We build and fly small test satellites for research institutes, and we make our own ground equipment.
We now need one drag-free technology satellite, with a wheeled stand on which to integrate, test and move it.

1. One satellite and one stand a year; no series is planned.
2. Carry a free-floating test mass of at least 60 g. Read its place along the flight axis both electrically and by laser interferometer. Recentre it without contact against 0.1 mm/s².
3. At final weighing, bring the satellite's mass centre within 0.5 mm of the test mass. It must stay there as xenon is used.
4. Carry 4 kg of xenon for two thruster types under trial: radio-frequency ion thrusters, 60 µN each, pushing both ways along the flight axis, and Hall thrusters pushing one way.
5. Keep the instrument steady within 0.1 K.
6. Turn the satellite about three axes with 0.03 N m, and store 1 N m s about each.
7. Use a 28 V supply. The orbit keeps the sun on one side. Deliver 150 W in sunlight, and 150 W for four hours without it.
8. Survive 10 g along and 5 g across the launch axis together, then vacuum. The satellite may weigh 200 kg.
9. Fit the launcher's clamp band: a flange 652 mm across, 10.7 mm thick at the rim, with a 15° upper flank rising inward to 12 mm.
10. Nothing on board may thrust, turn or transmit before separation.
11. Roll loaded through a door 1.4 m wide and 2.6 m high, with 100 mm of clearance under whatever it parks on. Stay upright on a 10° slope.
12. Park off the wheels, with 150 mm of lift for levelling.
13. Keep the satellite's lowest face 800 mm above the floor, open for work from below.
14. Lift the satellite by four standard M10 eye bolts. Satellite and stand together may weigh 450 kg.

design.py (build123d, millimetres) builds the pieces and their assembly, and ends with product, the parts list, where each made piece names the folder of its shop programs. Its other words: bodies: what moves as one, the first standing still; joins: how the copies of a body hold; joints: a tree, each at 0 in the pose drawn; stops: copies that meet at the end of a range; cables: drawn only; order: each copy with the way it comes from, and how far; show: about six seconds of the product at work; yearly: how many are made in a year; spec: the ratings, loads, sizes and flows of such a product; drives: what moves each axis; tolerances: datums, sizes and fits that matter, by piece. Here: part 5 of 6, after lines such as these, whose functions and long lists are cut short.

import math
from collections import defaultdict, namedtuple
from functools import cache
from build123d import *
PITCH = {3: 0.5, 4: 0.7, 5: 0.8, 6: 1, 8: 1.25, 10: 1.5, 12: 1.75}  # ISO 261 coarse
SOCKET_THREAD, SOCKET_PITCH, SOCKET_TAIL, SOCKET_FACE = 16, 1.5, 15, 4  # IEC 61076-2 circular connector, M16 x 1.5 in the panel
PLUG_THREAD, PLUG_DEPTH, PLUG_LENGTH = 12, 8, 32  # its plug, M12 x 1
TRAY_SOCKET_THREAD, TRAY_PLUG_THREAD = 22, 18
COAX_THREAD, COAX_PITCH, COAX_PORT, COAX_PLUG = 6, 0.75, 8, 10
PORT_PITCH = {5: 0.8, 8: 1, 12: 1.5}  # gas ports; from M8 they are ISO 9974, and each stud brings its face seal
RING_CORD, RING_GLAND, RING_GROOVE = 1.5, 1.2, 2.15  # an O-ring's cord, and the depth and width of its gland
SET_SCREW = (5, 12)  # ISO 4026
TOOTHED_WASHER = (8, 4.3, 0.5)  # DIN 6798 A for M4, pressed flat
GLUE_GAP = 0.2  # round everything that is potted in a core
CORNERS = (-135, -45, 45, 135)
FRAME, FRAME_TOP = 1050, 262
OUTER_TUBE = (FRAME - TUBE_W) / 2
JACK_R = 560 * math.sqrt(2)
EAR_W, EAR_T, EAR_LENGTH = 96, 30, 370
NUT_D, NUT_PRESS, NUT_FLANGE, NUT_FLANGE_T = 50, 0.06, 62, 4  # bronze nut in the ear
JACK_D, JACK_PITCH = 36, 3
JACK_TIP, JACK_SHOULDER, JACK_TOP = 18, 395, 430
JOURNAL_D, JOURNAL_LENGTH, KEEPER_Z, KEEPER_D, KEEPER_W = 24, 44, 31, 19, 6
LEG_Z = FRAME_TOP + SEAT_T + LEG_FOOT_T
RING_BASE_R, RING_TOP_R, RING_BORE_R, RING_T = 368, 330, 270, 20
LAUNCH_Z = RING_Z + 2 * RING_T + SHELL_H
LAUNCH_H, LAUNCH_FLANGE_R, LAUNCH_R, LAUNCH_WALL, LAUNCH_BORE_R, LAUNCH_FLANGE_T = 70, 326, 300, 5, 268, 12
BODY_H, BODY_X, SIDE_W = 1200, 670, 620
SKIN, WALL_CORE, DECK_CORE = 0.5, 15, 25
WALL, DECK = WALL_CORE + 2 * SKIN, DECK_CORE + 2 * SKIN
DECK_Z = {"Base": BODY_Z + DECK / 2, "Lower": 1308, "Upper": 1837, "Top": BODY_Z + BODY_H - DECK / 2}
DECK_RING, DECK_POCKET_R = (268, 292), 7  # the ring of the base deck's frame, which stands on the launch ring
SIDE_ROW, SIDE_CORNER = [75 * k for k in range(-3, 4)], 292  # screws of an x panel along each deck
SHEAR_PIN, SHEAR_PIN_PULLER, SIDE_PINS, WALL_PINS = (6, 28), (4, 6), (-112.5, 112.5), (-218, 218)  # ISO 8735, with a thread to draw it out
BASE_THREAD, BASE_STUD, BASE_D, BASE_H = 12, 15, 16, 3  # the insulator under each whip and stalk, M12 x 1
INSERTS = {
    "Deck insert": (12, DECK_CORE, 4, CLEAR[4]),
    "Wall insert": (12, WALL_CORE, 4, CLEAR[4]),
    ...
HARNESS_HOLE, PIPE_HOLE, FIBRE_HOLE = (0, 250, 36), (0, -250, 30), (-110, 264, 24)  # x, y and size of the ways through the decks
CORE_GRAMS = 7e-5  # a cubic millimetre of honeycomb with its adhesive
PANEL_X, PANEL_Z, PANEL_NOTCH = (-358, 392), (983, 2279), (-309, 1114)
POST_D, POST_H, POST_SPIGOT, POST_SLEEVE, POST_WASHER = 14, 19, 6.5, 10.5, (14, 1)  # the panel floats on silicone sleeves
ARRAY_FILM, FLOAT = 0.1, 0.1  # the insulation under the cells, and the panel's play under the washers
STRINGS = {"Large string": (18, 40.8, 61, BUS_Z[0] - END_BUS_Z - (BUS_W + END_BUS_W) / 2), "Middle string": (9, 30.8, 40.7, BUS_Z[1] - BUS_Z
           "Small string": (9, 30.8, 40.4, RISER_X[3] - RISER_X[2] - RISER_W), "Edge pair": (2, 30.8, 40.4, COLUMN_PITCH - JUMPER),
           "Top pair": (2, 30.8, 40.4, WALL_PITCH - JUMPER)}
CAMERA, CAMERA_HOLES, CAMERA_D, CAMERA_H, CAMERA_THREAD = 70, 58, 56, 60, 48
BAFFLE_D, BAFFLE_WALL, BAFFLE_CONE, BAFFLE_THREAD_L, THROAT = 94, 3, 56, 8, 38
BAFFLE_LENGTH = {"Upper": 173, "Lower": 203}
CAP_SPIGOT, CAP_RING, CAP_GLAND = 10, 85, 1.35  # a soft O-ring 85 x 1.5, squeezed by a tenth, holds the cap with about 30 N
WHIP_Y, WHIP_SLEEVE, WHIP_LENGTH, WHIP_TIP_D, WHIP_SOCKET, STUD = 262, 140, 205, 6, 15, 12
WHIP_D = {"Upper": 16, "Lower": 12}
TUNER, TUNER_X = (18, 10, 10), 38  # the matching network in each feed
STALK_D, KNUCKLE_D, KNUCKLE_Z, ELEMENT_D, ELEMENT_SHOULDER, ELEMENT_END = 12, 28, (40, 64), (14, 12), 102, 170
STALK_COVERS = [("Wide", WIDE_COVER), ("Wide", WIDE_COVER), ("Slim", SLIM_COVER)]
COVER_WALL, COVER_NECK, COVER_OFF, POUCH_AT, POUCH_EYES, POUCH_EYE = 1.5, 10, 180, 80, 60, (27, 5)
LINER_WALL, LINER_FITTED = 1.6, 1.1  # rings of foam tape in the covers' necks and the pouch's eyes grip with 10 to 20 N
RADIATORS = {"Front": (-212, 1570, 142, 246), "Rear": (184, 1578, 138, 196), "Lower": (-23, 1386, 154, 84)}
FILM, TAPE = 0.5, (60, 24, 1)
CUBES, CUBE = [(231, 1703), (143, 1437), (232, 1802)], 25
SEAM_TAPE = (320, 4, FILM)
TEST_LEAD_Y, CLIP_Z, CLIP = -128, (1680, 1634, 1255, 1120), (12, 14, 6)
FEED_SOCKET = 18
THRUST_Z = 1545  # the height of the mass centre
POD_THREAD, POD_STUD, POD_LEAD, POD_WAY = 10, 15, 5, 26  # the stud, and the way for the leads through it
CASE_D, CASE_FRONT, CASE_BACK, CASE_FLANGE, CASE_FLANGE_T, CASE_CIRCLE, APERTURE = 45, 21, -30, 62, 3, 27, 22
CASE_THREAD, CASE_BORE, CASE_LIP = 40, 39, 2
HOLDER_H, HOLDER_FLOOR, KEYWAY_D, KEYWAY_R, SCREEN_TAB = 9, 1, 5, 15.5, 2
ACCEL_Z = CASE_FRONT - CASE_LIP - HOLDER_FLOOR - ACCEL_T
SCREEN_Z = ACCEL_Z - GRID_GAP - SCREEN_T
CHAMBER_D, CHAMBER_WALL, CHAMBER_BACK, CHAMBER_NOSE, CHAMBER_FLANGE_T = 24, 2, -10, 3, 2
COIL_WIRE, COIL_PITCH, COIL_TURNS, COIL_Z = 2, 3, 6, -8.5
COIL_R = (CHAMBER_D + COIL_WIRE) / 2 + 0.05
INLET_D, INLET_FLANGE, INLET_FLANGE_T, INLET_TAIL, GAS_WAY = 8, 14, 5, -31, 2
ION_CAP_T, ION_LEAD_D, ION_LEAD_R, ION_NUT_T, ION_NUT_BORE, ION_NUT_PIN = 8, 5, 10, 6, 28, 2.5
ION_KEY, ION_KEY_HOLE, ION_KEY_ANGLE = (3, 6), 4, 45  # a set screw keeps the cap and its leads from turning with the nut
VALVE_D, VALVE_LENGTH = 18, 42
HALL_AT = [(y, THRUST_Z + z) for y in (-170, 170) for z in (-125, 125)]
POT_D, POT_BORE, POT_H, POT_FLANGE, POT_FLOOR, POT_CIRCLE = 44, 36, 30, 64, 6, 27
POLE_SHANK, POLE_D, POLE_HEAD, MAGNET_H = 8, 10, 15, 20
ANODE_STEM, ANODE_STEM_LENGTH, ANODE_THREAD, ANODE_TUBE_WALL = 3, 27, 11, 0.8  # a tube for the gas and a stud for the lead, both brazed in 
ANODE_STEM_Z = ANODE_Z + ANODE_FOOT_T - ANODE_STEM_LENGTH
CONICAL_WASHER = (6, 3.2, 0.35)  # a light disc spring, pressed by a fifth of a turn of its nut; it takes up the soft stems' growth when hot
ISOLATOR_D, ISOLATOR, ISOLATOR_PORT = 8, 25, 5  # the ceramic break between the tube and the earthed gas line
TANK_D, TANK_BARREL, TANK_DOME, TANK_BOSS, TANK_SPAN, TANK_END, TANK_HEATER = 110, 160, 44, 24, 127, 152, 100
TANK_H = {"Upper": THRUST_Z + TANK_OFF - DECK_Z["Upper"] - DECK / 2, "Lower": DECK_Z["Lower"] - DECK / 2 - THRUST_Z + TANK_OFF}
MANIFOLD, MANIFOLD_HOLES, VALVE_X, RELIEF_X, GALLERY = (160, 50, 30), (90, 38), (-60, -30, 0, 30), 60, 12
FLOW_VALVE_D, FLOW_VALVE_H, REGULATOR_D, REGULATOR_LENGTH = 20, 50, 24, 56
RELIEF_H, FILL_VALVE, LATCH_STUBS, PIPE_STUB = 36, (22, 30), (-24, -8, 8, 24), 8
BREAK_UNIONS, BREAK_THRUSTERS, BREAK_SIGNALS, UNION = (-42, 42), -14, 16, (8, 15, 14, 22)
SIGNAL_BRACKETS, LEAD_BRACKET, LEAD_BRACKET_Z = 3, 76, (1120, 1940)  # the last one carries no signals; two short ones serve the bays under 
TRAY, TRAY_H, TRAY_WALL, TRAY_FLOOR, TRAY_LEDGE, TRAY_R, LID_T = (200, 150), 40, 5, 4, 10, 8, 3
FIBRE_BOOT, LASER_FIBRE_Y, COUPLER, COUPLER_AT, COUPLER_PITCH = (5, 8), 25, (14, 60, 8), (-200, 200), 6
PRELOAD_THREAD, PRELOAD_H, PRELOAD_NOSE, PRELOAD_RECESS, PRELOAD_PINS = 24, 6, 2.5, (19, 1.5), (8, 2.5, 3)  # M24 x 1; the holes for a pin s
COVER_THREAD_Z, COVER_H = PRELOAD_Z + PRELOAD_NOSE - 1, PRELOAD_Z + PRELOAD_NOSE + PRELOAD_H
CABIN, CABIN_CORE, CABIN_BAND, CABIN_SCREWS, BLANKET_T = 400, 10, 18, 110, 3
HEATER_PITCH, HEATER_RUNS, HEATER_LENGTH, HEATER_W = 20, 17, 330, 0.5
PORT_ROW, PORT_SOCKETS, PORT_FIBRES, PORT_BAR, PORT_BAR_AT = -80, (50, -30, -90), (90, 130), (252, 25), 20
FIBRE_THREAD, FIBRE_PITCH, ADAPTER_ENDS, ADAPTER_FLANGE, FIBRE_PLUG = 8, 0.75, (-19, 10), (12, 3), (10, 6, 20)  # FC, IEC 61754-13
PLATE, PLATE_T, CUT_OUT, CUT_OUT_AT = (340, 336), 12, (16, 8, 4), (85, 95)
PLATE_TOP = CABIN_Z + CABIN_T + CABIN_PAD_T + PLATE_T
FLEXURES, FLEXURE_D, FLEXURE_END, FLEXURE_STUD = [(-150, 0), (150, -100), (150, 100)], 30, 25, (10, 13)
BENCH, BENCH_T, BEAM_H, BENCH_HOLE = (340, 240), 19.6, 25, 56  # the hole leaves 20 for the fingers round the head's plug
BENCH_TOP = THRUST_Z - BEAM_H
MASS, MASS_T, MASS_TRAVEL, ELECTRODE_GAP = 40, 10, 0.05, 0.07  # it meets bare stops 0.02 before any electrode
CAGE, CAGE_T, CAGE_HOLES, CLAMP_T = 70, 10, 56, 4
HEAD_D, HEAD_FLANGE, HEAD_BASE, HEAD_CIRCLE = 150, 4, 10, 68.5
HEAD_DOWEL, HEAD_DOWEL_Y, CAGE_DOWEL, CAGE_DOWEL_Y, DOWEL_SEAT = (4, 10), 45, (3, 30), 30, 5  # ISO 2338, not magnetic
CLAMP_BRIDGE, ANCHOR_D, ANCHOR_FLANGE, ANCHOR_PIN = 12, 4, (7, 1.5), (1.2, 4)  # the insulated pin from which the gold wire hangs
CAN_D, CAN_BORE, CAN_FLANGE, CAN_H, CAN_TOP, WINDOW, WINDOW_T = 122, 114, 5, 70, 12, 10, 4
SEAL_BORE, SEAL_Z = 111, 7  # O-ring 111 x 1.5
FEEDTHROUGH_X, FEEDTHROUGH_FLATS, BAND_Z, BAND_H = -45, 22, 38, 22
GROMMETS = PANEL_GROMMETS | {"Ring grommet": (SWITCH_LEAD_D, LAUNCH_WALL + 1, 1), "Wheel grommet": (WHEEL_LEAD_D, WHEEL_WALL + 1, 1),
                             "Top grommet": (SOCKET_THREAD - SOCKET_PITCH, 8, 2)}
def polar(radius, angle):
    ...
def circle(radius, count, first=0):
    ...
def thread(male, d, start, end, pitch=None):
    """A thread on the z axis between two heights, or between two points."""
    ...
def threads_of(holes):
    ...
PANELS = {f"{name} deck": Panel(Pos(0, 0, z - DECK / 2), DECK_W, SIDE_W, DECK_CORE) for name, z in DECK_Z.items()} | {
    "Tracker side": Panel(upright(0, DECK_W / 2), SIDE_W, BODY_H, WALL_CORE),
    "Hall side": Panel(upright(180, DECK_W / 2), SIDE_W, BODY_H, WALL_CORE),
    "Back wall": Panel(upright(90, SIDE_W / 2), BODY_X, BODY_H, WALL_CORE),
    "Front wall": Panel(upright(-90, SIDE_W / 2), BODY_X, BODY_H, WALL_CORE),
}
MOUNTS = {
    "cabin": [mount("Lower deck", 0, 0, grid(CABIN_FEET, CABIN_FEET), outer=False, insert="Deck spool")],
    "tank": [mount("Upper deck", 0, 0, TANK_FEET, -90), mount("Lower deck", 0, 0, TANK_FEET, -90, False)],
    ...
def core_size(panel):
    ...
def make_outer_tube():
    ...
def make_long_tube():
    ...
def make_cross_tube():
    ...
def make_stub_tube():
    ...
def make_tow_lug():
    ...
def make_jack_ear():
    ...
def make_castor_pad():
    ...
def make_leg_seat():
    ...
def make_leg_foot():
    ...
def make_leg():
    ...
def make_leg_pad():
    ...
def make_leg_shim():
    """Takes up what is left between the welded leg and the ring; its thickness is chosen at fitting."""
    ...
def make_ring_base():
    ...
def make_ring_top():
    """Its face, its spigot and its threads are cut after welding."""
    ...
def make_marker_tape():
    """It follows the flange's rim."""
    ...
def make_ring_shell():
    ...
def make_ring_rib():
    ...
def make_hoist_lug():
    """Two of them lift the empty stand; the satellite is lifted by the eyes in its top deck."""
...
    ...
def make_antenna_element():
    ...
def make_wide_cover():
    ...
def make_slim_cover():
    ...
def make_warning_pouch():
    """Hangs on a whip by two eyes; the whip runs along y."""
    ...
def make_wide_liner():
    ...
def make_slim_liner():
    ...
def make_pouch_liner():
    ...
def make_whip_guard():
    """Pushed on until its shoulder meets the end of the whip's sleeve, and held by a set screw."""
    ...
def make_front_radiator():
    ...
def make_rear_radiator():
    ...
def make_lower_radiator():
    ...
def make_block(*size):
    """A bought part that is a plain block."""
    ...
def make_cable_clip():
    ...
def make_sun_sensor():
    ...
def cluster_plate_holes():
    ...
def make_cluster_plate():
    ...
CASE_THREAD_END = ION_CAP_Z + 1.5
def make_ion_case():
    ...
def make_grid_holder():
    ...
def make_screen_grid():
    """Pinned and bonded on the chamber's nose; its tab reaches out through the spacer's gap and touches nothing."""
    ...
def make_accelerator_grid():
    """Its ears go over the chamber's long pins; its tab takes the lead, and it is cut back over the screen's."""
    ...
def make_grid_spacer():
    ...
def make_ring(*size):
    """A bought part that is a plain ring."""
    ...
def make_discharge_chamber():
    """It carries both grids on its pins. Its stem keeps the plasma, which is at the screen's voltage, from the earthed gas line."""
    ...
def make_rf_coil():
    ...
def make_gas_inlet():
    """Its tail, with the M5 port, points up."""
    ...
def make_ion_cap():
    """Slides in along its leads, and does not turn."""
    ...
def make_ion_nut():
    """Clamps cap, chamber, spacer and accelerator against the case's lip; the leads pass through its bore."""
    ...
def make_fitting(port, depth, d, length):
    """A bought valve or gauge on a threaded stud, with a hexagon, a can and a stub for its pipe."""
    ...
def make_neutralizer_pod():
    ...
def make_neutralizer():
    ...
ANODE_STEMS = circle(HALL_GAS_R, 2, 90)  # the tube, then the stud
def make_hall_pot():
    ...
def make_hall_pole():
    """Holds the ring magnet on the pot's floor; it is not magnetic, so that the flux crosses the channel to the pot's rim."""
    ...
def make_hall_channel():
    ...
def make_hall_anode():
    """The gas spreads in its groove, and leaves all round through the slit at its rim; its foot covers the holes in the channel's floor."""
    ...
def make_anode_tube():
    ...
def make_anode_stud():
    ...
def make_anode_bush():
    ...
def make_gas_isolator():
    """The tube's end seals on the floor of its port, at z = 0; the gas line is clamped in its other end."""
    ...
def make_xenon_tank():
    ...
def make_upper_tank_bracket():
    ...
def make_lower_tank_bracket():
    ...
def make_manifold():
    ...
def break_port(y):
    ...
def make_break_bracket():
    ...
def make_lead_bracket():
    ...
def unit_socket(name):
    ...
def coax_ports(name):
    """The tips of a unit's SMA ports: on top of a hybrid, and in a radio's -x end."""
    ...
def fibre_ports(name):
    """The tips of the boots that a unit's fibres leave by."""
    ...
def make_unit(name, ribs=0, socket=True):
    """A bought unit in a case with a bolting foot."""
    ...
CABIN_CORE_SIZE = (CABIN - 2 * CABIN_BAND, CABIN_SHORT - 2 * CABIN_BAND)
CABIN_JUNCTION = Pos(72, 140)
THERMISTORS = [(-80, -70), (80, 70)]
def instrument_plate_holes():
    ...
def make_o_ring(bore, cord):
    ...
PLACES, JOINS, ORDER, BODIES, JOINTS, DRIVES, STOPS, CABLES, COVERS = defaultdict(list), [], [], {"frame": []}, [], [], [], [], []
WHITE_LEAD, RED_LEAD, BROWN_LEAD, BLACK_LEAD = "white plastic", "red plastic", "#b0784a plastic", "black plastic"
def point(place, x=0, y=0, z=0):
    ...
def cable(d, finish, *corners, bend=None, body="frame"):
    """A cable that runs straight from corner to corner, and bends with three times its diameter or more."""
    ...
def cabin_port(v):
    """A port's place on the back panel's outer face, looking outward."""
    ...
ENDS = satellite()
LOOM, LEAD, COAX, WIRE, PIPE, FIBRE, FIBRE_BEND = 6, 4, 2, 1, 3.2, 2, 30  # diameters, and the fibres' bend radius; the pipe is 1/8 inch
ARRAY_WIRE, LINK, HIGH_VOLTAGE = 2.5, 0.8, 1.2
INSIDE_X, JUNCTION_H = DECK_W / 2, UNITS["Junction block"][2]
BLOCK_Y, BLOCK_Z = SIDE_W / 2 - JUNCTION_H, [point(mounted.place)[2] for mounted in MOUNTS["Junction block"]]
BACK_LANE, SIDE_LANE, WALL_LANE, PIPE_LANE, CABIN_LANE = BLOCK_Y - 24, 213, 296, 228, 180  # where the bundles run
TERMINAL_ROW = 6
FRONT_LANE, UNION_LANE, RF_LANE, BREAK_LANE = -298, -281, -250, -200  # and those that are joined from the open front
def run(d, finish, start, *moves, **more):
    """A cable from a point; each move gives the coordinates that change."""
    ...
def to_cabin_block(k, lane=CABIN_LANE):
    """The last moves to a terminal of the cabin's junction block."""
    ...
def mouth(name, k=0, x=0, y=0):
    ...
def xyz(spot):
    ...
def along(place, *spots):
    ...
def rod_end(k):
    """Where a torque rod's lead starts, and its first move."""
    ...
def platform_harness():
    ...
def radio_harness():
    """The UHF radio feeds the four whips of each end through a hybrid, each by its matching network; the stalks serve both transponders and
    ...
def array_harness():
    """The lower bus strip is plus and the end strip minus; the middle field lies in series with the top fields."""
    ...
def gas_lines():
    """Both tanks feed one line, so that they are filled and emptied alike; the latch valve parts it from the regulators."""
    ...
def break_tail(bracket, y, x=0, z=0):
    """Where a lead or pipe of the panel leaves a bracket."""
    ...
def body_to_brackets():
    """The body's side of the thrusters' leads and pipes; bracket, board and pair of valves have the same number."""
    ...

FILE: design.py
def brackets_to_thrusters():
    """The panels' side: laid on the bench, before each panel goes on."""
    def lead(bracket, port, pin, d, finish, place, *spots, lane=None):
        first, *others = along(place, *spots)
        start = break_tail(bracket, port, *polar(5, 45 * pin))
        inward = [{"x": math.copysign(lane, start[0])}] if lane else []
        across = [{"y": first["y"]}, {"z": first["z"]}] if abs(first["z"] - start[2]) > 12 else [{"y": first["y"], "z": first["z"]}]
        run(d, finish, start, {"y": BREAK_LANE - pin}, *inward, *across, *others)

    rear, off, split_z, outside = INLET_TAIL - VALVE_LENGTH, ION_LEAD_R + 0.5, CHAMBER_BACK - 4.5, KEYWAY_R + 0.5
    for n, (case, ignition, pod) in enumerate(zip(PLACES["Ion case"], PLACES["Ignition valve"], PLACES["Neutralizer pod"])):
        bracket, pin, lane, (x, y, z) = n // 2, n % 2, PIPE_LANE + 28, point(ignition, z=VALVE_LENGTH)
        run(PIPE, "steel", break_tail(bracket, BREAK_UNIONS[pin]), {"y": BREAK_LANE}, {"x": math.copysign(PIPE_LANE + 15, x)}, {"y": y}, {"z": z}, {"x": x})
        # The RF cable's core goes to the coil's near end, and its screen to the far end
        lead(bracket, BREAK_THRUSTERS, pin, 1.5, BROWN_LEAD, case, (off, 0, rear), (off, 0, split_z), (COIL_R + 1, 0, COIL_Z), lane=lane)
        cable(WIRE, BROWN_LEAD, *(point(case, r, 0, z) for r, z in ((off, split_z), (outside, COIL_Z), (outside, COIL_Z + COIL_PITCH * (COIL_TURNS - 1)), (COIL_R + 1, COIL_Z + COIL_PITCH * COIL_TURNS))))
        for first, side, grid_z in ((2, -1, SCREEN_Z), (4, 1, ACCEL_Z)):
            lead(bracket, BREAK_THRUSTERS, first + pin, HIGH_VOLTAGE, RED_LEAD, case, *((0, side * r, z) for r, z in ((off, rear), (off, split_z), (outside, COIL_Z), (outside, grid_z))), lane=lane)
        lead(bracket, BREAK_THRUSTERS, 6 + pin, 1.5, RED_LEAD, pod, (0, 0, rear), (0, 0, POD_WAY + 1), lane=lane)
        lead(bracket, BREAK_SIGNALS, 4 * pin, WIRE, WHITE_LEAD, ignition, (0, 6, VALVE_LENGTH), (0, 6, VALVE_LENGTH - 8), lane=lane)
    for pot, isolator, (y, z) in zip(PLACES["Hall pot"], PLACES["Gas isolator"], HALL_AT):
        bracket, pin, inlet = 2 + (z > THRUST_Z), int(y > 0), point(isolator, z=ISOLATOR_PORT - ISOLATOR)
        run(PIPE, "steel", break_tail(bracket, BREAK_UNIONS[pin]), {"y": inlet[1] - 25}, {"z": inlet[2]}, {"y": inlet[1]}, {"x": inlet[0]})
        lead(bracket, BREAK_THRUSTERS, 2 + pin, HIGH_VOLTAGE, RED_LEAD, pot, (*ANODE_STEMS[1], -60), (*ANODE_STEMS[1], ANODE_STEM_Z))
        lead(bracket, BREAK_THRUSTERS, 6 + pin, 1.5, WHITE_LEAD, pot, (0, POT_CIRCLE, -60), (0, POT_CIRCLE, 1))
    x, y, z = break_tail(0, BREAK_SIGNALS)
    run(COAX, WHITE_LEAD, point(MOUNTS["sun sensor"][0].place), {"x": WALL_LANE + 4}, {"y": BREAK_LANE + 8}, {"x": x, "z": z}, {"y": y})
    # The Hall side's two torque rods and its wheel
    (low, high), (board, outside) = (point(mounted.place * break_port(0), z=-SOCKET_TAIL) for mounted in MOUNTS["lead"]), ENDS["wheel"][0]
    for start, (x, y, z) in (((*rod_end(1), {"z": low[2] + LEAD_BRACKET / 2 + 10}), low), (rod_end(2), break_tail(2, BREAK_SIGNALS))):
        run(COAX, WHITE_LEAD, *start, {"y": BREAK_LANE + 8}, {"x": x, "z": z}, {"y": y})
    run(3, WHITE_LEAD, board, xyz(outside), xyz(high) | {"y": BREAK_LANE + 8}, xyz(high))


def cabin_leads():
    """Outside the cabin: supply and bus, heaters and thermistors, the beats to both phasemeter boards, and the fibres."""
    for k, way in enumerate((-1, 1)):
        run(LEAD, WHITE_LEAD, mouth("cabin leads", 1 + k), {"y": HARNESS_HOLE[1] + 11}, {"z": BLOCK_Z[1] - 50 - 10 * k}, {"x": 3 * way}, {"z": BLOCK_Z[0] + 100 - 10 * k}, {"x": 17 * way, "z": BLOCK_Z[0] + 50},
            {"z": BLOCK_Z[0] + TERMINAL_ROW}, {"y": BLOCK_Y})
        (x, y, z), (from_x, from_y, from_z) = mouth("phasemeter", k, 0, 4), mouth("cabin leads")
        run(3, BROWN_LEAD, (from_x + 2 * way, from_y, from_z), {"y": HARNESS_HOLE[1] - 3}, {"z": from_z + 60}, {"x": 2 * way, "y": HARNESS_HOLE[1] - 11, "z": from_z + 160},
            {"z": BLOCK_Z[2] + 30 - 5 * k}, {"x": x, "y": y + 35 - 10 * k}, {"z": z}, {"y": y})
    # One laser shines and the other is its spare; the coupler shares either's light between both modulators, whose beams beat at 10 kHz
    coupler_z, near, far = DECK_Z["Lower"] - DECK / 2 - COUPLER[2] / 2, COUPLER_AT[1] - COUPLER[1] / 2, COUPLER_AT[1] + COUPLER[1] / 2
    for k, (way, laser) in enumerate(zip((1, -1), PLACES["Laser"])):
        port_x, start, (x, y, z) = COUPLER_AT[0] + way * COUPLER_PITCH / 2, point(laser * fibre_ports("Laser")[0]), mouth("cabin fibres", k)
        run(FIBRE, "yellow plastic", start, {"y": start[1] + 25}, {"x": port_x, "y": near - 20, "z": coupler_z}, {"y": near}, bend=FIBRE_BEND)
        run(FIBRE, "yellow plastic", (port_x, far, coupler_z), {"y": FIBRE_HOLE[1] - 2 * way}, {"x": FIBRE_HOLE[0] + 2 * way, "z": coupler_z - 50}, {"z": z - 100}, {"x": x, "z": z}, {"y": y}, bend=FIBRE_BEND)


def cabin_harness():
    above, block_top, tails = PLATE_TOP + JUNCTION_H + 22, PLATE_TOP + JUNCTION_H, [point(cabin_port(v), z=-SOCKET_TAIL) for v in PORT_SOCKETS]
    for k, way in enumerate((-1, 1)):
        x, y, _ = point(CABIN_JUNCTION, 58, way * TERMINAL_ROW)
        run(LEAD, WHITE_LEAD, tails[1 + k], {"y": y}, {"x": x}, {"z": block_top})
        # Each readout board has its supply and bus from the block, and three pairs of electrodes from the head; the first also sends the carrier
        (x, y, z), (to_x, to_y, _), (head_x, head_y, head_z) = mouth("sensor electronics", k), point(CABIN_JUNCTION, 46, way * TERMINAL_ROW), mouth("sensor head")
        run(3, WHITE_LEAD, (x + 4, y, z), {"y": to_y + 8}, {"x": x + 12, "z": above + 34}, {"x": to_x, "y": to_y}, {"z": block_top})
        run(3, BROWN_LEAD, (head_x - 2 * way, head_y, head_z), {"z": head_z - 16}, {"x": x - 4, "y": y + 26 - 5 * way}, {"z": z}, {"y": y})
    x, y, z = mouth("sensor electronics")
    run(COAX, BROWN_LEAD, (x, y, z + 4), {"y": y + 10}, {"z": z + TRAY_H - 4}, {"y": y})  # the first board's clock, for the second
    for k, (detector, collimator, modulator) in enumerate(zip(PLACES["Photodetector"], PLACES["Collimator"], PLACES["Modulator"] + PLACES["Offset modulator"])):
        way, (x, y, z) = 1 - 2 * k, tails[0]
        run(1.5, BROWN_LEAD, point(detector, 8, 0, BEAM_H), *along(detector, (18, 0, BEAM_H)), {"y": CABIN_LANE - 10 + 3 * k}, {"x": x + 1.5 * way}, {"z": z}, {"y": y})
        (x, y, z), outlet = (point(modulator * port) for port in fibre_ports("Modulator"))
        start = mouth("payload fibres", k)
        run(FIBRE, "yellow plastic", start, {"y": start[1] - FIBRE_BEND - 5}, {"x": x, "y": y + FIBRE_BEND + 5}, {"z": z}, {"y": y}, bend=FIBRE_BEND)
        end = along(collimator, (14, 0, BEAM_H))[0]
        run(FIBRE, "yellow plastic", outlet, {"y": -150 - 16 * k}, *([{"x": end["x"]}] if k else []), {"x": end["x"], "z": end["z"]}, end, bend=FIBRE_BEND)
        x, y, z = mouth("Modulator", k)
        run(WIRE, BROWN_LEAD, (x, y, z), {"z": z + 8}, {"x": x - 12 * way}, *to_cabin_block(28 + k))
    on_can = [point(PLACES["Ion pump"][0], z=56), point(PLACES["Thermistor"][-1], z=1.5), point(PLACES["Sensor heater"][0], 0, CAN_D / 2 + 0.3, BAND_H)]
    for k, start in enumerate(on_can):
        run(WIRE, RED_LEAD, start, {"z": start[2] + 12}, {"y": CABIN_LANE}, {"z": above}, *to_cabin_block(24 + k))
    for k, way in enumerate((-1, 1)):
        run(WIRE, RED_LEAD, point(PLACES["Thermal cut-out"][0], way * CUT_OUT[0] / 3, 0, CUT_OUT[2]), {"z": above}, *to_cabin_block(30 + k, CUT_OUT_AT[1] + 12))
    # One wire from the feedthrough to each land's pad: three on each plate and six on the ring
    tail, mass = BENCH_TOP + SOCKET_TAIL, BENCH_TOP + HEAD_BASE + CAGE_T + ELECTRODE_GAP + MASS_T
    for row, (z, pads) in enumerate(((tail + 3, (-3, 0, 3)), (THRUST_Z, (-6, -4.8, -3.6, 3.6, 4.8, 6)), (THRUST_Z + CAGE_T, (-3, 0, 3)))):
        for y in pads:
            run(0.5, BROWN_LEAD, (FEEDTHROUGH_X + 3 - 3 * row, y, tail), {"z": z}, {"x": -CAGE / 2})
    # An insulated lead brings the carrier to the anchor
    anchor = PLACES["Wire anchor"][0]
    run(0.5, BROWN_LEAD, (FEEDTHROUGH_X - 6, 0, tail), {"z": BENCH_TOP + CAN_H - CAN_TOP - 6}, {"x": 0}, xyz(point(anchor, z=ANCHOR_PIN[1])))
    # From there the gold wire hangs 10 down to the mass, through bare ceramic; it is 0.005 thick
    run(0.1, "gold", point(anchor, z=GLUE_GAP - CLAMP_T), {"z": mass})
    CABLES[-1]["through"][-1][0] = "test mass"
    tips = [(way * HEATER_LENGTH / 2, way * HEATER_PITCH * (HEATER_RUNS - 1) / 2) for way in (-1, 1)]
    for n, heater in enumerate(PLACES["Heater"]):
        upright = abs(point(heater, 1)[2] - point(heater)[2]) > 0.5
        for k, (u, v) in enumerate(tips + [(u + math.copysign(4, u), v) for u, v in THERMISTORS]):
            edge = along(heater, (math.copysign(CABIN_LANE, u), v, 1))[0]
            round_side = [{"x": math.copysign(CABIN_LANE, edge["x"])}] if edge["y"] < -CABIN_LANE else []
            run(WIRE, RED_LEAD if k < 2 else WHITE_LEAD, point(heater, u, v, 1), edge, *([] if upright else [{"z": above + 6 + n}]), *round_side, *([{"y": math.copysign(CABIN_LANE, edge["y"])}] if upright and not round_side else []),
                {"z": above + 6 + n}, *to_cabin_block(4 * n + k))

def outside_leads():
    """Test and earth leads, and the covers' draw cords."""
    skin, floor = BODY_X / 2 + 2.5, FRAME_TOP + 2.5
    run(3, WHITE_LEAD, (skin, SIDE_ROW[0], DECK_Z["Upper"] + 4), {"y": -205, "z": 1868}, {"y": -140}, {"y": -113, "z": 1770}, {"y": TEST_LEAD_Y, "z": 1715}, {"z": 1060},
        {"y": SIDE_ROW[1] + 5, "z": DECK_Z["Base"]}, bend=20)
    run(3, WHITE_LEAD, point(PLACES["Earthing screw"][3], 4, 0, 2), {"y": -108, "z": 1140}, {"y": -90, "z": 1228}, {"y": -5, "z": 1278}, {"y": 195, "z": 1270}, {"z": 1149}, bend=30)
    jack_x, jack_y = polar(JACK_R, CORNERS[2])
    turn = [(jack_x + x, jack_y + y, floor + 30 + 8 * k) for k, (x, y) in enumerate(circle(60, 4, -45) + circle(60, 4, -45)[:2])]
    cable(4, "#e8c8a0 plastic", point(PLACES["Earthing screw"][4], 4, 0, 2), (skin, 300, 1100), (skin + 25, 300, 980), (skin + 27, 298, 800), (skin + 12, 280, 450), (skin + 40, 200, floor + 30),
          (OUTER_TUBE, 180, floor), (OUTER_TUBE + 10, 400, floor), *turn, (OUTER_TUBE, jack_y + 45, floor + 30), (350, 380, LEG_Z + 14), point(PLACES["Leg bolt"][10], z=8.5), bend=25)
    cable(3, "grey plastic", point(PLACES["Leg bolt"][2], z=8), (-OUTER_TUBE + 30, -250, LEG_Z + 12), (-OUTER_TUBE, -40, floor), (-350, 20, floor + 6), (-400, 200, LEG_Z + 12), point(PLACES["Leg bolt"][15], z=8), bend=25)
    cable(3, "grey plastic", point(PLACES["Leg bolt"][12], z=8), (-130, 280, LEG_Z + 12), (-50, 285, floor), (110, 305, LEG_Z + 12), point(PLACES["Leg bolt"][9], z=8), bend=25)
    cable(3, "grey plastic", point(PLACES["Leg bolt"][3], z=8), (-190, -420, LEG_Z + 12), (-50, -450, floor), (140, -452, floor), (250, -440, LEG_Z + 14), point(PLACES["Leg bolt"][6], z=8), bend=25)
    sag = [(*polar(RING_TOP_R + 5, angle), LAUNCH_Z + z) for angle, z in ((-66, 24), (-58, -14), (-48, -18), (-38, -10), (-25, 24))]
    cable(2, "grey plastic", point(PLACES["Launch screw"][19], z=9), *sag, point(PLACES["Launch screw"][22], z=9))
    for number, (mounted, (_, rows)) in enumerate(zip(MOUNTS["stalk"], STALK_COVERS), 1):
        out, _, bottom, _ = rows[0]
        cable(2.5, RED_LEAD, point(mounted.place, 0, bottom, out), point(mounted.place, 0, bottom - 135, out), body=f"cover {number}")


platform_harness()
radio_harness()
array_harness()
gas_lines()
body_to_brackets()
brackets_to_thrusters()
cabin_leads()
cabin_harness()
outside_leads()

# ================================================================ the pieces
def made(material, finish, threads=None, **more):
    return {"material": material, "finish": finish, **({"threads": threads} if threads else {}), **more}


def bought(name, material, finish, grams, threads=None, **more):
    return {"bought": name, **made(material, finish, threads, grams=grams, **more)}


def honeycomb(width, height, thickness):
    return bought(f"aluminium honeycomb core 5056, cell 4.8, {thickness} thick, cut to size", "aluminium honeycomb", "#b9b6a8 paint", round(width * height * thickness * CORE_GRAMS))


def unit(name, description, grams, finish="black paint", socket=True):
    ports = [thread(True, COAX_THREAD, point(tip, z=-COAX_PORT), point(tip), COAX_PITCH) for tip in coax_ports(name)]
    return bought(description, "aluminium", finish, grams, (socket_thread(unit_socket(name)) if socket else []) + ports)


def panel_socket(description, grams, outside=SOCKET_THREAD, inside=PLUG_THREAD):
    threads = [thread(True, outside, -SOCKET_TAIL, 0, SOCKET_PITCH), thread(False, inside, SOCKET_FACE - PLUG_DEPTH - 1, SOCKET_FACE, 1)]
    return bought(description, "brass, nickel plated", "nickel", grams, threads)


def fitting(description, grams, port, depth, pitch):
    return bought(description, "stainless steel", "steel", grams, [thread(True, port, -depth, 0, pitch)])


STEEL, ALU, SHEET, BRASS, TITANIUM, STAINLESS = "mild steel S235", "aluminium 6061-T6", "aluminium 5052-H32", "brass C360", "titanium grade 2", "stainless steel 304"
HARD_ALU, LAMINATE = "aluminium 7075-T6", "phenolic laminate"
WHITE, RED, CELLS, BLACK, SILVER, AMBER = "#ecebf0 paint", "#d8262a plastic", "#120d10 paint", "black paint", "#c9c5c2 paint", "#d4a72c plastic"
CASTOR, MOTOR = "swivel castor for 350 kg with brake, 170 high, wheel 125 x 50 with red polyurethane tyre, bolted plate 140 x 110, pedal within 117 of the swivel axis", "frameless torque motor 40 x 8, bore 17, 0.1 N m, Hall sensors"
SCREWS = {"Foot screw": (5, 16), "Hoist screw": (8, 20), "Launch screw": (8, 25), "Deck bolt": (6, 35), "Cabin bolt": (6, 50), "Plate screw": (6, 25), "Bench screw": (8, 35), "Panel screw": (4, 25),
          "Solar screw": (4, 50), "Unit screw": (4, 16), "Flange screw": (4, 20), "Block screw": (4, 40), "Trim screw": (4, 30), "Tie screw": (4, 90), "Box screw": (4, 80), "Earthing screw": (4, 10),
          "Board screw": (3, 8), "Cover screw": (3, 10), "Hub screw": (3, 10), "Cage screw": (3, 40)}
BOLTS = {"Castor bolt": (10, 16), "Leg bolt": (10, 20), "Ring bolt": (12, 35)}
PLUG_THREADS = [thread(True, PLUG_THREAD, -PLUG_DEPTH, 0, 1)]
STUD_THREAD, FOOT_THREAD = thread(True, 6, -STUD, -2), thread(True, 6, BASE_H - STUD, BASE_H - 2)
BASE_THREADS = [thread(True, BASE_THREAD, -BASE_STUD, 0, 1), thread(False, 6, BASE_H - STUD - 2, BASE_H)]
TRAY_PLUG_THREADS = [thread(True, TRAY_PLUG_THREAD, -PLUG_DEPTH, 0, 1)]

PIECES = {
    **{name: made(STEEL, WHITE) for name in ("Outer tube", "Long tube", "Cross tube", "Stub tube", "Tow lug", "Jack ear", "Castor pad", "Leg seat", "Leg foot", "Leg", "Leg pad",
                                             "Ring base", "Ring top", "Ring shell", "Ring rib")},
    "Leg shim": made("acetal (POM)", "black plastic"),
    "Hoist lug": made(STEEL, "zinc steel"),
    "Jack nut": made("phosphor bronze", "bronze", [thread(False, JACK_D, -NUT_FLANGE_T, EAR_T, JACK_PITCH)]),
    "Jack screw": made("steel C45", "steel", [thread(True, JACK_D, JOURNAL_LENGTH, JACK_SHOULDER - JACK_TIP, JACK_PITCH)]),
    "Foot boss": made(STAINLESS, "steel"),
    "Foot plate": made(STEEL, "blackened steel"),
    "Handwheel": bought("spoked handwheel 144, bore 16, with cross hole", "cast iron", BLACK, 1300),
    "Spring pin": bought("slotted spring pin ISO 8752 6 x 36, heavy duty", "spring steel", "blackened steel", 5),
    "Castor plate": bought(CASTOR, "zinc steel", "zinc steel", 690),
    "Castor fork": bought(CASTOR, "zinc steel", "zinc steel", 1000),
    "Castor wheel": bought(CASTOR, "aluminium", "aluminium", 460),
    "Castor tyre": bought(CASTOR, "polyurethane", "#7a2f3c plastic", 270),
    "Launch ring": made(ALU, "aluminium"),
    **{f"{panel} skin": made(SHEET, SILVER) for panel in PANELS},
    **{f"{panel} core": honeycomb(*core_size(panel), PANELS[panel].core) for panel in PANELS if panel != "Base deck"},
    "Base deck core": honeycomb(DECK_RING[0], math.pi * DECK_RING[0], DECK_CORE),
    "Corner core": honeycomb(DECK_RING[1] / 2, DECK_RING[1] / 2.5, DECK_CORE),
    "Deck frame": made(ALU, "aluminium"),
    **{name: made(ALU, "aluminium") for name in (*BARS, *INSERTS)},
    "Solar face skin": made(TITANIUM, "steel"),
    "Array film": bought("self-adhesive polyimide film 0.1, 7 kV, cut to size", "polyimide", "#b9661a plastic", 135),
    "Solar back skin": made(TITANIUM, BLACK),
    "Solar core": honeycomb(PANEL_X[1] - PANEL_X[0], PANEL_Z[1] - PANEL_Z[0], WALL_CORE),
    "Edge tape": bought("perforated self-adhesive polyimide tape, 16 wide", "polyimide", "#b9661a plastic", 18, flexible=True),
    "Panel post": made(TITANIUM, "steel"),
    "Post sleeve": bought("silicone tube 6.5 x 10.5, 50 Shore A, 16 long", "silicone", "grey rubber", 1),
    "Panel washer": made(TITANIUM, "steel"),
    "Array sun sensor": bought("quadrant sun sensor 14 x 5, field 120 degrees, 5 V", "aluminium", "gold", 3),
    **{name: bought(f"string of {cells} triple-junction solar cells with cover glass, bypass diodes{' and a blocking diode' * (name in ('Large string', 'Middle string'))}, {2.4 * cells:.1f} V",
                    "germanium", CELLS, round(cells * along * across * 0.0015)) for name, (cells, along, across, _) in STRINGS.items()},
    **{name: made("copper", "silver") for name in ("Bus strip", "End strip", "Riser strip", "Jumper")},
    "Tracker cheek": made(ALU, BLACK),
    "Star camera": bought("star tracker camera head, 28 V 2 W", "aluminium", BLACK, 650, socket_thread(CAMERA_SOCKET) + [thread(False, CAMERA_THREAD, CAMERA_H - 10, CAMERA_H, 1)]),
    **{f"{deck} baffle": made(ALU, "aluminium", [thread(True, CAMERA_THREAD, -BAFFLE_THREAD_L, -2, 1)], inside=BLACK) for deck in BAFFLE_LENGTH},
    "Tracker cap": made("acetal (POM)", "#e8dcc0 plastic"),
    "Cap ring": {"bought": f"ORING {CAP_RING}x{RING_CORD}", "material": "silicone, 50 Shore A"},
    "Whip base": bought("antenna base insulator with solder tag, M12x1 stud, M6 socket", "PEEK with brass core", "#c9b98a plastic", 6, BASE_THREADS),
    "Stalk base": bought("bulkhead antenna base, 50 ohm, with coaxial tail, M12x1 stud, M6 socket", "PEEK with brass core", "#c9b98a plastic", 7, BASE_THREADS),
    **{f"{deck} whip": made(HARD_ALU, "#8a7d5c paint", [FOOT_THREAD]) for deck in WHIP_D},
    "Whip tip": made(HARD_ALU, "#8a7d5c paint"),
    "Antenna feed": made(ALU, "gold"),
    "Feed outlet": bought("PTFE-insulated feed-through with a solder pin at each end, M6x0.75", "brass", "nickel", 5, [thread(True, COAX_THREAD, -COAX_PORT, 0, COAX_PITCH)]),
    "Feed tuner": bought("matching network, 50 ohm coaxial input to a whip, 350 to 450 MHz, 5 W, with series and shunt trimmers", "ceramic", "gold", 4),
    "Antenna stalk": made(HARD_ALU, "aluminium", [FOOT_THREAD, thread(False, 6, KNUCKLE_Z[1] - STUD - 2, KNUCKLE_Z[1])]),
    "Antenna element": made(HARD_ALU, "aluminium", [STUD_THREAD]),
    "Wide cover": made("PA12", RED),
    "Slim cover": made("PA12", RED),
    "Warning pouch": made("PA12", "#8c1226 plastic"),
    **{f"{name} liner": bought(f"self-adhesive foam tape {LINER_WALL} x {width}, one turn round {rod}", "foam", RED, 0.1)
       for name, width, rod in (("Wide", COVER_NECK, ELEMENT_D[1]), ("Slim", COVER_NECK, ELEMENT_D[0]), ("Pouch", POUCH_EYE[1], WHIP_D["Upper"]))},
    "Whip guard": made("acetal (POM)", "#b01a2c plastic"),
    **{f"{name} radiator": made("PET", "#f2f0ea plastic") for name in RADIATORS},
    "Hook tape": bought("self-adhesive hook tape 60 x 24", "nylon", "#e4e0de plastic", 1),
    "Marker tape": bought("self-adhesive yellow marking tape, 40 wide", "PVC", "yellow plastic", 0.5),
    "Seam tape": bought("self-adhesive black polyimide tape, 4 wide", "polyimide", "black plastic", 2),
    "Cable clip": bought("self-adhesive cable clip for 3 mm", "nylon", "white plastic", 1),
    "Toothed washer": bought("toothed lock washer DIN 6798 A 4.3", "stainless steel", "steel", 0.1),
    "Alignment cube": bought("mirror alignment cube 25", "stainless steel", "white paint", 120),
    "Sun sensor": bought("two-axis sun sensor, 5 V", "aluminium", "gold", 60),
    "Cluster plate": made(ALU, "#f6f4f8 paint", threads_of(cluster_plate_holes())),
    "Ion case": made(ALU, "gold", [thread(False, CASE_THREAD, CASE_BACK, CASE_THREAD_END, 1)]),
    "Grid holder": made("PTFE", "white plastic"),
    "Screen grid": made(TITANIUM, "steel"),
    "Accelerator grid": made(TITANIUM, "steel"),
    "Grid spacer": bought("split alumina ring 30 x 27 x 4.2", "alumina ceramic", "white plastic", 1),
    "Discharge chamber": bought("alumina discharge chamber 24 x 26 with four ground pins, and a gas isolator for 3 kV in its stem", "alumina ceramic", "white plastic", 20),
    "RF coil": made("copper", "silver"),
    "Gas inlet": made(STAINLESS, "steel"),
    "Ion cap": made(LAMINATE, "#c9b98a plastic"),
    "Ion nut": made(STAINLESS, "steel", [thread(True, CASE_THREAD, -ION_NUT_T, 0, 1)]),
    "Ignition valve": fitting("solenoid valve with buffer volume, closed at rest, 28 V 1 W, M5 with O-ring", 60, 5, 6, PORT_PITCH[5]),
    "Neutralizer pod": made(BRASS, "gold", [thread(True, POD_THREAD, -POD_STUD, -3)]),
    "Neutralizer": bought("carbon nanotube field emitter 10 x 12, 800 V 1 mA", "stainless steel", "gold", 6),
    "Hall pot": made(STEEL, "nickel"),
    "Hall pole": made(STAINLESS, "steel"),
    "Hall magnet": bought("samarium-cobalt ring magnet 15 x 10 x 20", "samarium cobalt", "nickel", 16),
    "Hall channel": bought("boron nitride ring channel 36 x 24", "boron nitride ceramic", "white plastic", 22),
    "Hall anode": made(STAINLESS, "steel"),
    **{name: made(STAINLESS, "steel", [thread(True, ANODE_STEM, 0, ANODE_THREAD)]) for name in ("Anode tube", "Anode stud")},
    "Anode bush": bought("alumina shoulder bush 5 x 3.2, flange 8", "alumina ceramic", "white plastic", 0.6),
    "Conical washer": bought("conical spring washer (disc spring to DIN 2093) 6 x 3.2 x 0.3, 0.45 high when free", "stainless spring steel 301", "steel", 0.05),
    "Gas isolator": bought("ceramic gas isolator 1 kV, M3 port with copper seat, compression end for 1/8 inch tube", "alumina ceramic", "white plastic", 5, [thread(False, ANODE_STEM, 0, ISOLATOR_PORT)]),
    "Hall cathode": fitting("thermionic cathode 8 x 34, 100 mA, heater 5 V 1 A, insulated M4 stud", 10, 4, 5, PITCH[4]),
    "Xenon tank": bought("double-ended titanium gas bottle 2 l, 150 bar, with burst disc; it takes 2.4 kg of xenon", "titanium", "steel", 4100),
    "Tank heater": bought("polyimide film heater 28 V 5 W with thermostat at 25 C, thermal fuse and thermistor", "polyimide", "#b9661a plastic", 22),
    "Fill valve": fitting("fill and drain valve with sealing cap, 200 bar, bulkhead M16x1.5", 90, SOCKET_THREAD, SOCKET_TAIL, SOCKET_PITCH),
    "Latch valve": unit("Latch valve", "latching isolation valve with filter and pressure sensor, 200 bar, two inlets and two outlets, 28 V", 450, "steel"),
    **{f"{name} tank bracket": made(ALU, "aluminium") for name in TANK_H},
    "Manifold": made(STAINLESS, "steel"),
    "Flow valve": fitting("proportional mass flow controller 0 to 50 ug/s, closed at rest, 28 V 1 W, M8x1", 110, 8, 8, PORT_PITCH[8]),
    "Hall flow valve": fitting("proportional mass flow controller 0 to 120 ug/s, closed at rest, 28 V 1 W, M8x1", 110, 8, 8, PORT_PITCH[8]),
    "Relief valve": fitting("relief valve, opens at 3.5 bar, M8x1", 50, 8, 8, PORT_PITCH[8]),
    **{name: made("aluminium 6063-T6", "aluminium") for name in ("Break bracket", "Lead bracket")},
    "Pipe union": fitting("bulkhead union for 1/8 inch tube, M8x1", 20, *UNION[:2], PORT_PITCH[8]),
    "Regulator": fitting("pressure regulator with filter, 150 to 2 bar, M12x1.5", 190, GALLERY, GALLERY, PORT_PITCH[GALLERY]),
    "Pressure sensor": fitting("pressure sensor 0 to 4 bar, 5 V, M12x1.5", 80, GALLERY, GALLERY, PORT_PITCH[GALLERY]),
    "Tray": made(ALU, BLACK),
    "Thruster tray": made(ALU, BLACK),
    "Lid": made(ALU, BLACK),
    **{f"{name} board": made("FR4", "green") for name in ("Power", "Computer", "Thermal", "Thruster", "Hall", "Readout", "Phasemeter", "Driver")},
    "Tray socket": panel_socket("miniature circular panel socket, keyed, 37 contacts, 5 A", 35, TRAY_SOCKET_THREAD, TRAY_PLUG_THREAD),
    "Tray plug": bought("miniature circular cable plug, keyed, 37 pins, 5 A", "brass, nickel plated", "nickel", 55, TRAY_PLUG_THREADS),
    "Thruster socket": panel_socket("vented high-voltage panel socket, keyed, 6 contacts for 5 kV and 2 coaxial", 40, TRAY_SOCKET_THREAD, TRAY_PLUG_THREAD),
    "Thruster plug": bought("vented high-voltage cable plug, keyed, 6 pins for 5 kV and 2 coaxial", "brass, nickel plated", "nickel", 60, TRAY_PLUG_THREADS),
    "Power socket": panel_socket("M12 panel socket, L-coded, 4 contacts, 16 A", 24),
    "Power plug": bought("M12 cable plug, L-coded, 4 pins, 16 A", "brass, nickel plated", "nickel", 34, PLUG_THREADS),
    "Coax plug": bought("SMA cable plug, 50 ohm", "brass", "gold", 3, [thread(False, COAX_THREAD, -5, 0, COAX_PITCH)]),
    "Socket": panel_socket("M12 panel socket, keyed, 17 contacts, 1.5 A", 22),
    "Feedthrough": panel_socket("hermetic M12 panel socket with O-ring and hexagon 22, keyed, 17 contacts", 26),
    "Plug": bought("M12 cable plug, keyed, 17 pins, 1.5 A", "brass, nickel plated", "nickel", 30, PLUG_THREADS),
    "Arming plug": bought("M12 shorting plug, keyed", "aluminium", RED, 16, PLUG_THREADS),
    "Separation switch": fitting("plunger limit switch 28 V 1 A, 2 mm overtravel, M8", 25, 8, LAUNCH_FLANGE_T, PITCH[8]),
    "Battery": unit("Battery", "lithium-ion battery 28 V 30 Ah with 15 A fuse, protection, thermistor, and a 10 W heater with thermostat and thermal fuse", 8200),
    "Laser": unit("Laser", "fibre-coupled laser 1064 nm 20 mW, 28 V 8 W", 1600),
    "Gyro": unit("Gyro", "three-axis fibre gyro with magnetometer, 28 V 6 W", 1600),
    "Transponder": unit("Transponder", "S-band transponder with diplexer and SMA port, 28 V 15 W", 2400),
    "Navigation receiver": unit("Navigation receiver", "satellite navigation receiver with SMA port, 28 V 5 W", 1000),
    "UHF radio": unit("UHF radio", "UHF transceiver with two SMA ports, 28 V 5 W", 450),
    "Hybrid": unit("Hybrid", "four-way quadrature hybrid, UHF, five SMA ports", 90, "aluminium", socket=False),
    **{name: unit("Modulator", f"fibre-coupled acousto-optic modulator 1064 nm, {mhz} MHz, with driver, 28 V 2 W", 140, "copper")
       for name, mhz in (("Modulator", "80.00"), ("Offset modulator", "80.01"))},
    "Fibre coupler": bought("polarization-maintaining fibre coupler 2 x 2, 50:50, 1064 nm, in a case", "stainless steel", "steel", 15),
    "Junction block": bought("terminal junction block, 108 ways for 7.5 A and 12 for 23 A", "PBT", "#39588f plastic", 180),
    **{name: bought(f"flanged silicone grommet for a {hole:g} hole, {length:g} long", "silicone", "grey rubber", round(0.0036 * hole * wall * (length + 3), 1))
       for name, (hole, length, wall) in GROMMETS.items()},
    "Torque rod": bought("magnetic torque rod 15 A m2, 28 V 2 W", "copper on iron", "copper", 1500),
    "Trim mass": made(BRASS, "brass"),
    "Wheel base": made(ALU, "aluminium"),
    "Wheel cover": made(ALU, BLACK, [thread(False, PRELOAD_THREAD, COVER_THREAD_Z, COVER_H, 1)]),
    "Preload screw": made("stainless steel 303", "steel", [thread(True, PRELOAD_THREAD, PRELOAD_NOSE, PRELOAD_NOSE + PRELOAD_H, 1)]),
    "Driver pad": made(LAMINATE, "#c9b98a plastic"),
    "Wheel shaft": made("stainless steel 303", "steel"),
    "Flywheel": made("stainless steel 303", "steel"),
    "Motor stack": bought(MOTOR, "laminated silicon steel", "steel", 32),
    "Motor windings": bought(MOTOR, "copper, potted", "copper", 32),
    "Motor rotor": bought(MOTOR, "steel ring with neodymium magnets", "nickel", 22),
    "Bearing inner ring": {"bought": "BEARING 608"},
    "Bearing outer ring": {"bought": "BEARING 608"},
    "Cabin skin": made(SHEET, BLACK),
    "Cabin floor skin": made(SHEET, BLACK),
    "Cabin port skin": made(SHEET, BLACK),
    "Cabin core": honeycomb(*CABIN_CORE_SIZE, CABIN_CORE),
    "Cabin floor core": honeycomb(*CABIN_CORE_SIZE, CABIN_CORE),
    "Cabin port core": honeycomb(*CABIN_CORE_SIZE, CABIN_CORE),
    "Port bar": made(ALU, "aluminium"),
    "Fibre adapter": bought("FC/APC bulkhead adapter, narrow key, M8x0.75", "brass, nickel plated", "nickel", 11, [thread(True, FIBRE_THREAD, ADAPTER_ENDS[0], 0, FIBRE_PITCH),
                                                                                                                   thread(True, FIBRE_THREAD, ADAPTER_FLANGE[1], ADAPTER_ENDS[1], FIBRE_PITCH)]),
    "Fibre plug": bought("FC/APC plug for polarization-maintaining fibre, narrow key", "brass, nickel plated", "nickel", 5, [thread(False, FIBRE_THREAD, -FIBRE_PLUG[1], 0, FIBRE_PITCH)]),
    "Cabin frame": made(ALU, "aluminium"),
    "Cabin spool": made(ALU, "aluminium"),
    "Cabin insert": made(ALU, "aluminium"),
    "Blanket": made("felt", AMBER),
    "Floor blanket": made("felt", AMBER),
    "Port blanket": made("felt", AMBER),
    "Sensor blanket": made("foam", AMBER),
    "Heater": bought("polyimide-insulated heating wire, NiCr 0.2, 35 ohm/m, 5.9 m, 28 V 4 W", "nickel-chromium", "#b9661a plastic", 3),
    "Thermal cut-out": bought("bimetal thermal cut-out, opens at 50 C, 28 V 2 A", "stainless steel", "steel", 2),
    "Sensor heater": bought("polyimide film heater 28 V 2 W", "polyimide", "#b9661a plastic", 4),
    "Thermistor": bought("NTC thermistor 10k, chip on film", "ceramic", "#39588f plastic", 0.2),
    "Insulating pad": made(LAMINATE, "#c9b98a plastic"),
    "Instrument plate": made(ALU, BLACK, threads_of(instrument_plate_holes())),
    "Flexure": made(TITANIUM, "steel", [thread(True, FLEXURE_STUD[0], -FLEXURE_STUD[1], -2, 1)]),
    "Optical bench": made(TITANIUM, "steel"),
    "Sensor base": made(TITANIUM, "steel"),
    "Sensor can": made(TITANIUM, "steel"),
    "Sensor seal": {"bought": f"ORING {SEAL_BORE}x{RING_CORD}", "material": "rubber FKM"},
    "Electrode plate": bought("low-expansion ceramic electrode plate 70 x 70 x 10 with three separate gold electrodes and bare stops", "low-expansion ceramic", "gold", 110),
    "Electrode ring": bought("low-expansion ceramic electrode frame 70 x 70 x 10 with six separate gold electrodes and bare stops", "low-expansion ceramic", "gold", 72),
    "Cage clamp": made(TITANIUM, "steel"),
    "Wire anchor": bought("insulated feed-through terminal: gilded tube 1.2 in an alumina bush 4", "alumina ceramic", "white plastic", 0.4),
    "Test mass": made(TITANIUM, "gold"),
    "Viewport": bought("window 10 x 4, coated for 1064 nm", "fused silica", "clear", 0.7),
    "Ion pump": fitting("miniature ion pump 0.2 l/s with pinch-off tube and its own supply, 28 V 1 W, M12x1.5", 240, GALLERY, CAN_TOP, PORT_PITCH[GALLERY]),
    "Splitter cube": bought("polarizing beam splitter 20 x 20 x 35, 1064 nm", "fused silica", "clear", 31),
    "Quarter-wave plate": bought("zero-order quarter-wave plate 20 x 35 x 3, 1064 nm, axis at 45 degrees", "quartz", "clear", 5),
    "Wave plate": bought("half-wave plate with polarizer at 45 degrees, 20 x 35 x 3, 1064 nm", "fused silica", "clear", 5),
    "Reference mirror": bought("plane mirror 20 x 35 x 7, 1064 nm", "fused silica", "gold", 11),
    "Collimator": bought("fibre collimator on pedestal, 1064 nm", "titanium", "steel", 45),
    "Photodetector": bought("photodetector with preamplifier on pedestal, 5 V", "titanium", "gold", 30),
    **{name: {"bought": f"ISO4762 M{d}x{length}"} for name, (d, length) in SCREWS.items()},
    **{name: {"bought": f"ISO4017 M{d}x{length}"} for name, (d, length) in BOLTS.items()},
    "Anode nut": {"bought": "ISO4032 M3", "material": "stainless steel"},
    "Box nut": {"bought": "ISO4032 M4"},
    "Shear pin": bought("dowel pin ISO 8735 {} x {}, m6, with M4 drawing thread".format(*SHEAR_PIN), "stainless steel", "steel", 5.5),
    "Cabin screw": {"bought": "ISO7380 M4x20"},
    **{name: {"bought": "ISO4026 M{}x{}".format(*SET_SCREW)} for name in ("Keeper screw", "Guard screw")},
    "Key screw": {"bought": "ISO4026 M{}x{}".format(*ION_KEY)},
    **{name: {"bought": "ISO2338 {}x{}".format(*size), "material": "stainless steel"} for name, size in (("Head dowel", HEAD_DOWEL), ("Cage dowel", CAGE_DOWEL))},
}
for name, entry in PIECES.items():
    if "bought" not in entry:
        entry["folder"] = name.lower().replace(" ", "_")


def copies(name, shape):
    return [place * shape for place in PLACES[name]]


if __name__ == "__main__":
    assembly = Compound(children=[
        *copies("Outer tube", make_outer_tube()),  # Outer tube
        *copies("Long tube", make_long_tube()),  # Long tube
        *copies("Cross tube", make_cross_tube()),  # Cross tube
        *copies("Stub tube", make_stub_tube()),  # Stub tube
        *copies("Tow lug", make_tow_lug()),  # Tow lug
        *copies("Jack ear", make_jack_ear()),  # Jack ear
        *copies("Castor pad", make_castor_pad()),  # Castor pad
        *copies("Leg seat", make_leg_seat()),  # Leg seat
        *copies("Leg foot", make_leg_foot()),  # Leg foot
        *copies("Leg", make_leg()),  # Leg
        *copies("Leg pad", make_leg_pad()),  # Leg pad
        *copies("Ring base", make_ring_base()),  # Ring base
        *copies("Ring top", make_ring_top()),  # Ring top
        *copies("Marker tape", make_marker_tape()),  # Marker tape
        *copies("Ring shell", make_ring_shell()),  # Ring shell
        *copies("Ring rib", make_ring_rib()),  # Ring rib
        *copies("Leg shim", make_leg_shim()),  # Leg shim
        *copies("Hoist lug", make_hoist_lug()),  # Hoist lug
        *copies("Jack nut", make_jack_nut()),  # Jack nut
        *copies("Jack screw", make_jack_screw()),  # Jack screw
        *copies("Foot boss", make_foot_boss()),  # Foot boss
        *copies("Foot plate", make_foot_plate()),  # Foot plate
        *copies("Handwheel", make_handwheel()),  # Handwheel
        *copies("Spring pin", make_spring_pin()),  # Spring pin
        *copies("Castor plate", make_castor_plate()),  # Castor plate
        *copies("Castor fork", make_castor_fork()),  # Castor fork
        *copies("Castor wheel", make_castor_wheel()),  # Castor wheel
        *copies("Castor tyre", make_castor_tyre()),  # Castor tyre
        *copies("Launch ring", make_launch_ring()),  # Launch ring
        *copies("Base deck skin", make_base_deck_skin()),  # Base deck skin
        *copies("Lower deck skin", make_lower_deck_skin()),  # Lower deck skin
        *copies("Upper deck skin", make_upper_deck_skin()),  # Upper deck skin
        *copies("Top deck skin", make_top_deck_skin()),  # Top deck skin
        *copies("Tracker side skin", make_tracker_side_skin()),  # Tracker side skin
        *copies("Hall side skin", make_hall_side_skin()),  # Hall side skin
        *copies("Back wall skin", make_back_wall_skin()),  # Back wall skin
        *copies("Front wall skin", make_front_wall_skin()),  # Front wall skin
        *copies("Base deck core", panel_core("Base deck")),  # Base deck core
        *copies("Lower deck core", panel_core("Lower deck")),  # Lower deck core
        *copies("Upper deck core", panel_core("Upper deck")),  # Upper deck core
        *copies("Top deck core", panel_core("Top deck")),  # Top deck core
        *copies("Tracker side core", panel_core("Tracker side")),  # Tracker side core
        *copies("Hall side core", panel_core("Hall side")),  # Hall side core
        *copies("Back wall core", panel_core("Back wall")),  # Back wall core
        *copies("Front wall core", panel_core("Front wall")),  # Front wall core
        *copies("Corner core", make_corner_core()),  # Corner core
        *copies("Deck frame", make_deck_frame()),  # Deck frame
        *copies("Deck side bar", make_deck_side_bar()),  # Deck side bar
        *copies("Hoist bar", make_hoist_bar()),  # Hoist bar
        *copies("Deck wall bar", make_deck_wall_bar()),  # Deck wall bar
        *copies("Side post", make_side_post()),  # Side post
        *copies("Side rail", make_side_rail()),  # Side rail
        *copies("Side strip", make_side_strip()),  # Side strip
        *copies("Wall post", make_wall_post()),  # Wall post
        *copies("Wall rail", make_wall_rail()),  # Wall rail
        *copies("Wall strip", make_wall_strip()),  # Wall strip
        *copies("Deck insert", make_deck_insert()),  # Deck insert
        *copies("Wall insert", make_wall_insert()),  # Wall insert
        *copies("Antenna insert", make_antenna_insert()),  # Antenna insert
        *copies("Socket insert", make_socket_insert()),  # Socket insert
        *copies("Top insert", make_top_insert()),  # Top insert
        *copies("Deck spool", make_deck_spool()),  # Deck spool
        *copies("Solar face skin", make_solar_face_skin()),  # Solar face skin
        *copies("Array film", solar_layer(ARRAY_FILM)),  # Array film
        *copies("Solar back skin", make_solar_back_skin()),  # Solar back skin
        *copies("Solar core", solar_layer(WALL_CORE)),  # Solar core
        *copies("Edge tape", make_edge_tape()),  # Edge tape
        *copies("Panel post", make_panel_post()),  # Panel post
        *copies("Post sleeve", make_ring(POST_SLEEVE, POST_SPIGOT + 0.04, WALL)),  # Post sleeve
        *copies("Panel washer", make_panel_washer()),  # Panel washer
        *copies("Array sun sensor", make_array_sensor()),  # Array sun sensor
        *copies("Large string", make_string("Large string")),  # Large string
        *copies("Middle string", make_string("Middle string")),  # Middle string
        *copies("Small string", make_string("Small string")),  # Small string
        *copies("Edge pair", make_string("Edge pair")),  # Edge pair
        *copies("Top pair", make_string("Top pair")),  # Top pair
        *copies("Bus strip", make_bus_strip()),  # Bus strip
        *copies("End strip", make_end_strip()),  # End strip
        *copies("Riser strip", make_riser_strip()),  # Riser strip
        *copies("Jumper", make_jumper()),  # Jumper
        *copies("Tracker cheek", make_tracker_cheek()),  # Tracker cheek
        *copies("Star camera", make_star_camera()),  # Star camera
        *copies("Upper baffle", make_upper_baffle()),  # Upper baffle
        *copies("Lower baffle", make_lower_baffle()),  # Lower baffle
        *copies("Tracker cap", make_tracker_cap()),  # Tracker cap
        *copies("Cap ring", make_o_ring(CAP_RING, RING_CORD)),  # Cap ring
        *copies("Whip base", make_antenna_base()),  # Whip base
        *copies("Stalk base", make_antenna_base()),  # Stalk base
        *copies("Upper whip", make_upper_whip()),  # Upper whip
        *copies("Lower whip", make_lower_whip()),  # Lower whip
        *copies("Whip tip", make_whip_tip()),  # Whip tip
        *copies("Antenna feed", make_antenna_feed()),  # Antenna feed
        *copies("Feed outlet", make_fitting(COAX_THREAD, COAX_PORT, 10, FEED_SOCKET)),  # Feed outlet
        *copies("Feed tuner", make_block(*TUNER)),  # Feed tuner
        *copies("Antenna stalk", make_antenna_stalk()),  # Antenna stalk
        *copies("Antenna element", make_antenna_element()),  # Antenna element
        *copies("Wide cover", make_wide_cover()),  # Wide cover
        *copies("Slim cover", make_slim_cover()),  # Slim cover
        *copies("Warning pouch", make_warning_pouch()),  # Warning pouch

        *copies("Wide liner", make_wide_liner()),  # Wide liner
        *copies("Slim liner", make_slim_liner()),  # Slim liner
        *copies("Pouch liner", make_pouch_liner()),  # Pouch liner
        *copies("Whip guard", make_whip_guard()),  # Whip guard
        *copies("Front radiator", make_front_radiator()),  # Front radiator
        *copies("Rear radiator", make_rear_radiator()),  # Rear radiator
        *copies("Lower radiator", make_lower_radiator()),  # Lower radiator
        *copies("Hook tape", make_block(*TAPE)),  # Hook tape
        *copies("Seam tape", make_block(*SEAM_TAPE)),  # Seam tape
        *copies("Cable clip", make_cable_clip()),  # Cable clip
        *copies("Toothed washer", make_ring(*TOOTHED_WASHER)),  # Toothed washer
        *copies("Alignment cube", make_block(CUBE, CUBE, CUBE)),  # Alignment cube
        *copies("Sun sensor", make_sun_sensor()),  # Sun sensor
        *copies("Cluster plate", make_cluster_plate()),  # Cluster plate
        *copies("Ion case", make_ion_case()),  # Ion case
        *copies("Grid holder", make_grid_holder()),  # Grid holder
        *copies("Screen grid", make_screen_grid()),  # Screen grid
        *copies("Accelerator grid", make_accelerator_grid()),  # Accelerator grid
        *copies("Grid spacer", make_grid_spacer()),  # Grid spacer
        *copies("Discharge chamber", make_discharge_chamber()),  # Discharge chamber
        *copies("RF coil", make_rf_coil()),  # RF coil
        *copies("Gas inlet", make_gas_inlet()),  # Gas inlet
        *copies("Ion cap", make_ion_cap()),  # Ion cap
        *copies("Ion nut", make_ion_nut()),  # Ion nut
        *copies("Ignition valve", make_fitting(5, 6, VALVE_D, VALVE_LENGTH)),  # Ignition valve
        *copies("Neutralizer pod", make_neutralizer_pod()),  # Neutralizer pod
        *copies("Neutralizer", make_neutralizer()),  # Neutralizer
        *copies("Hall pot", make_hall_pot()),  # Hall pot
        *copies("Hall pole", make_hall_pole()),  # Hall pole
        *copies("Hall magnet", make_ring(POLE_HEAD, POLE_D + 0.1, MAGNET_H)),  # Hall magnet
        *copies("Hall channel", make_hall_channel()),  # Hall channel
        *copies("Hall anode", make_hall_anode()),  # Hall anode
        *copies("Anode tube", make_anode_tube()),  # Anode tube
        *copies("Anode stud", make_anode_stud()),  # Anode stud
        *copies("Anode bush", make_anode_bush()),  # Anode bush
        *copies("Conical washer", make_ring(*CONICAL_WASHER)),  # Conical washer
        *copies("Gas isolator", make_gas_isolator()),  # Gas isolator
        *copies("Hall cathode", make_fitting(4, 5, 8, POT_H + 4)),  # Hall cathode
        *copies("Xenon tank", make_xenon_tank()),  # Xenon tank
        *copies("Tank heater", make_ring(TANK_D + 0.9, TANK_D + 0.1, TANK_HEATER)),  # Tank heater
        *copies("Fill valve", make_fitting(SOCKET_THREAD, SOCKET_TAIL, *FILL_VALVE)),  # Fill valve
        *copies("Latch valve", make_unit("Latch valve")),  # Latch valve
        *copies("Upper tank bracket", make_upper_tank_bracket()),  # Upper tank bracket
        *copies("Lower tank bracket", make_lower_tank_bracket()),  # Lower tank bracket
        *copies("Manifold", make_manifold()),  # Manifold
        *copies("Flow valve", make_fitting(8, 8, FLOW_VALVE_D, FLOW_VALVE_H)),  # Flow valve
        *copies("Hall flow valve", make_fitting(8, 8, FLOW_VALVE_D, FLOW_VALVE_H)),  # Hall flow valve
        *copies("Relief valve", make_fitting(8, 8, FLOW_VALVE_D, RELIEF_H)),  # Relief valve
        *copies("Break bracket", make_break_bracket()),  # Break bracket
        *copies("Lead bracket", make_lead_bracket()),  # Lead bracket
        *copies("Pipe union", make_fitting(*UNION)),  # Pipe union
        *copies("Regulator", make_fitting(GALLERY, GALLERY, REGULATOR_D, REGULATOR_LENGTH)),  # Regulator
        *copies("Pressure sensor", make_fitting(GALLERY, GALLERY, FLOW_VALVE_D, VALVE_LENGTH)),  # Pressure sensor
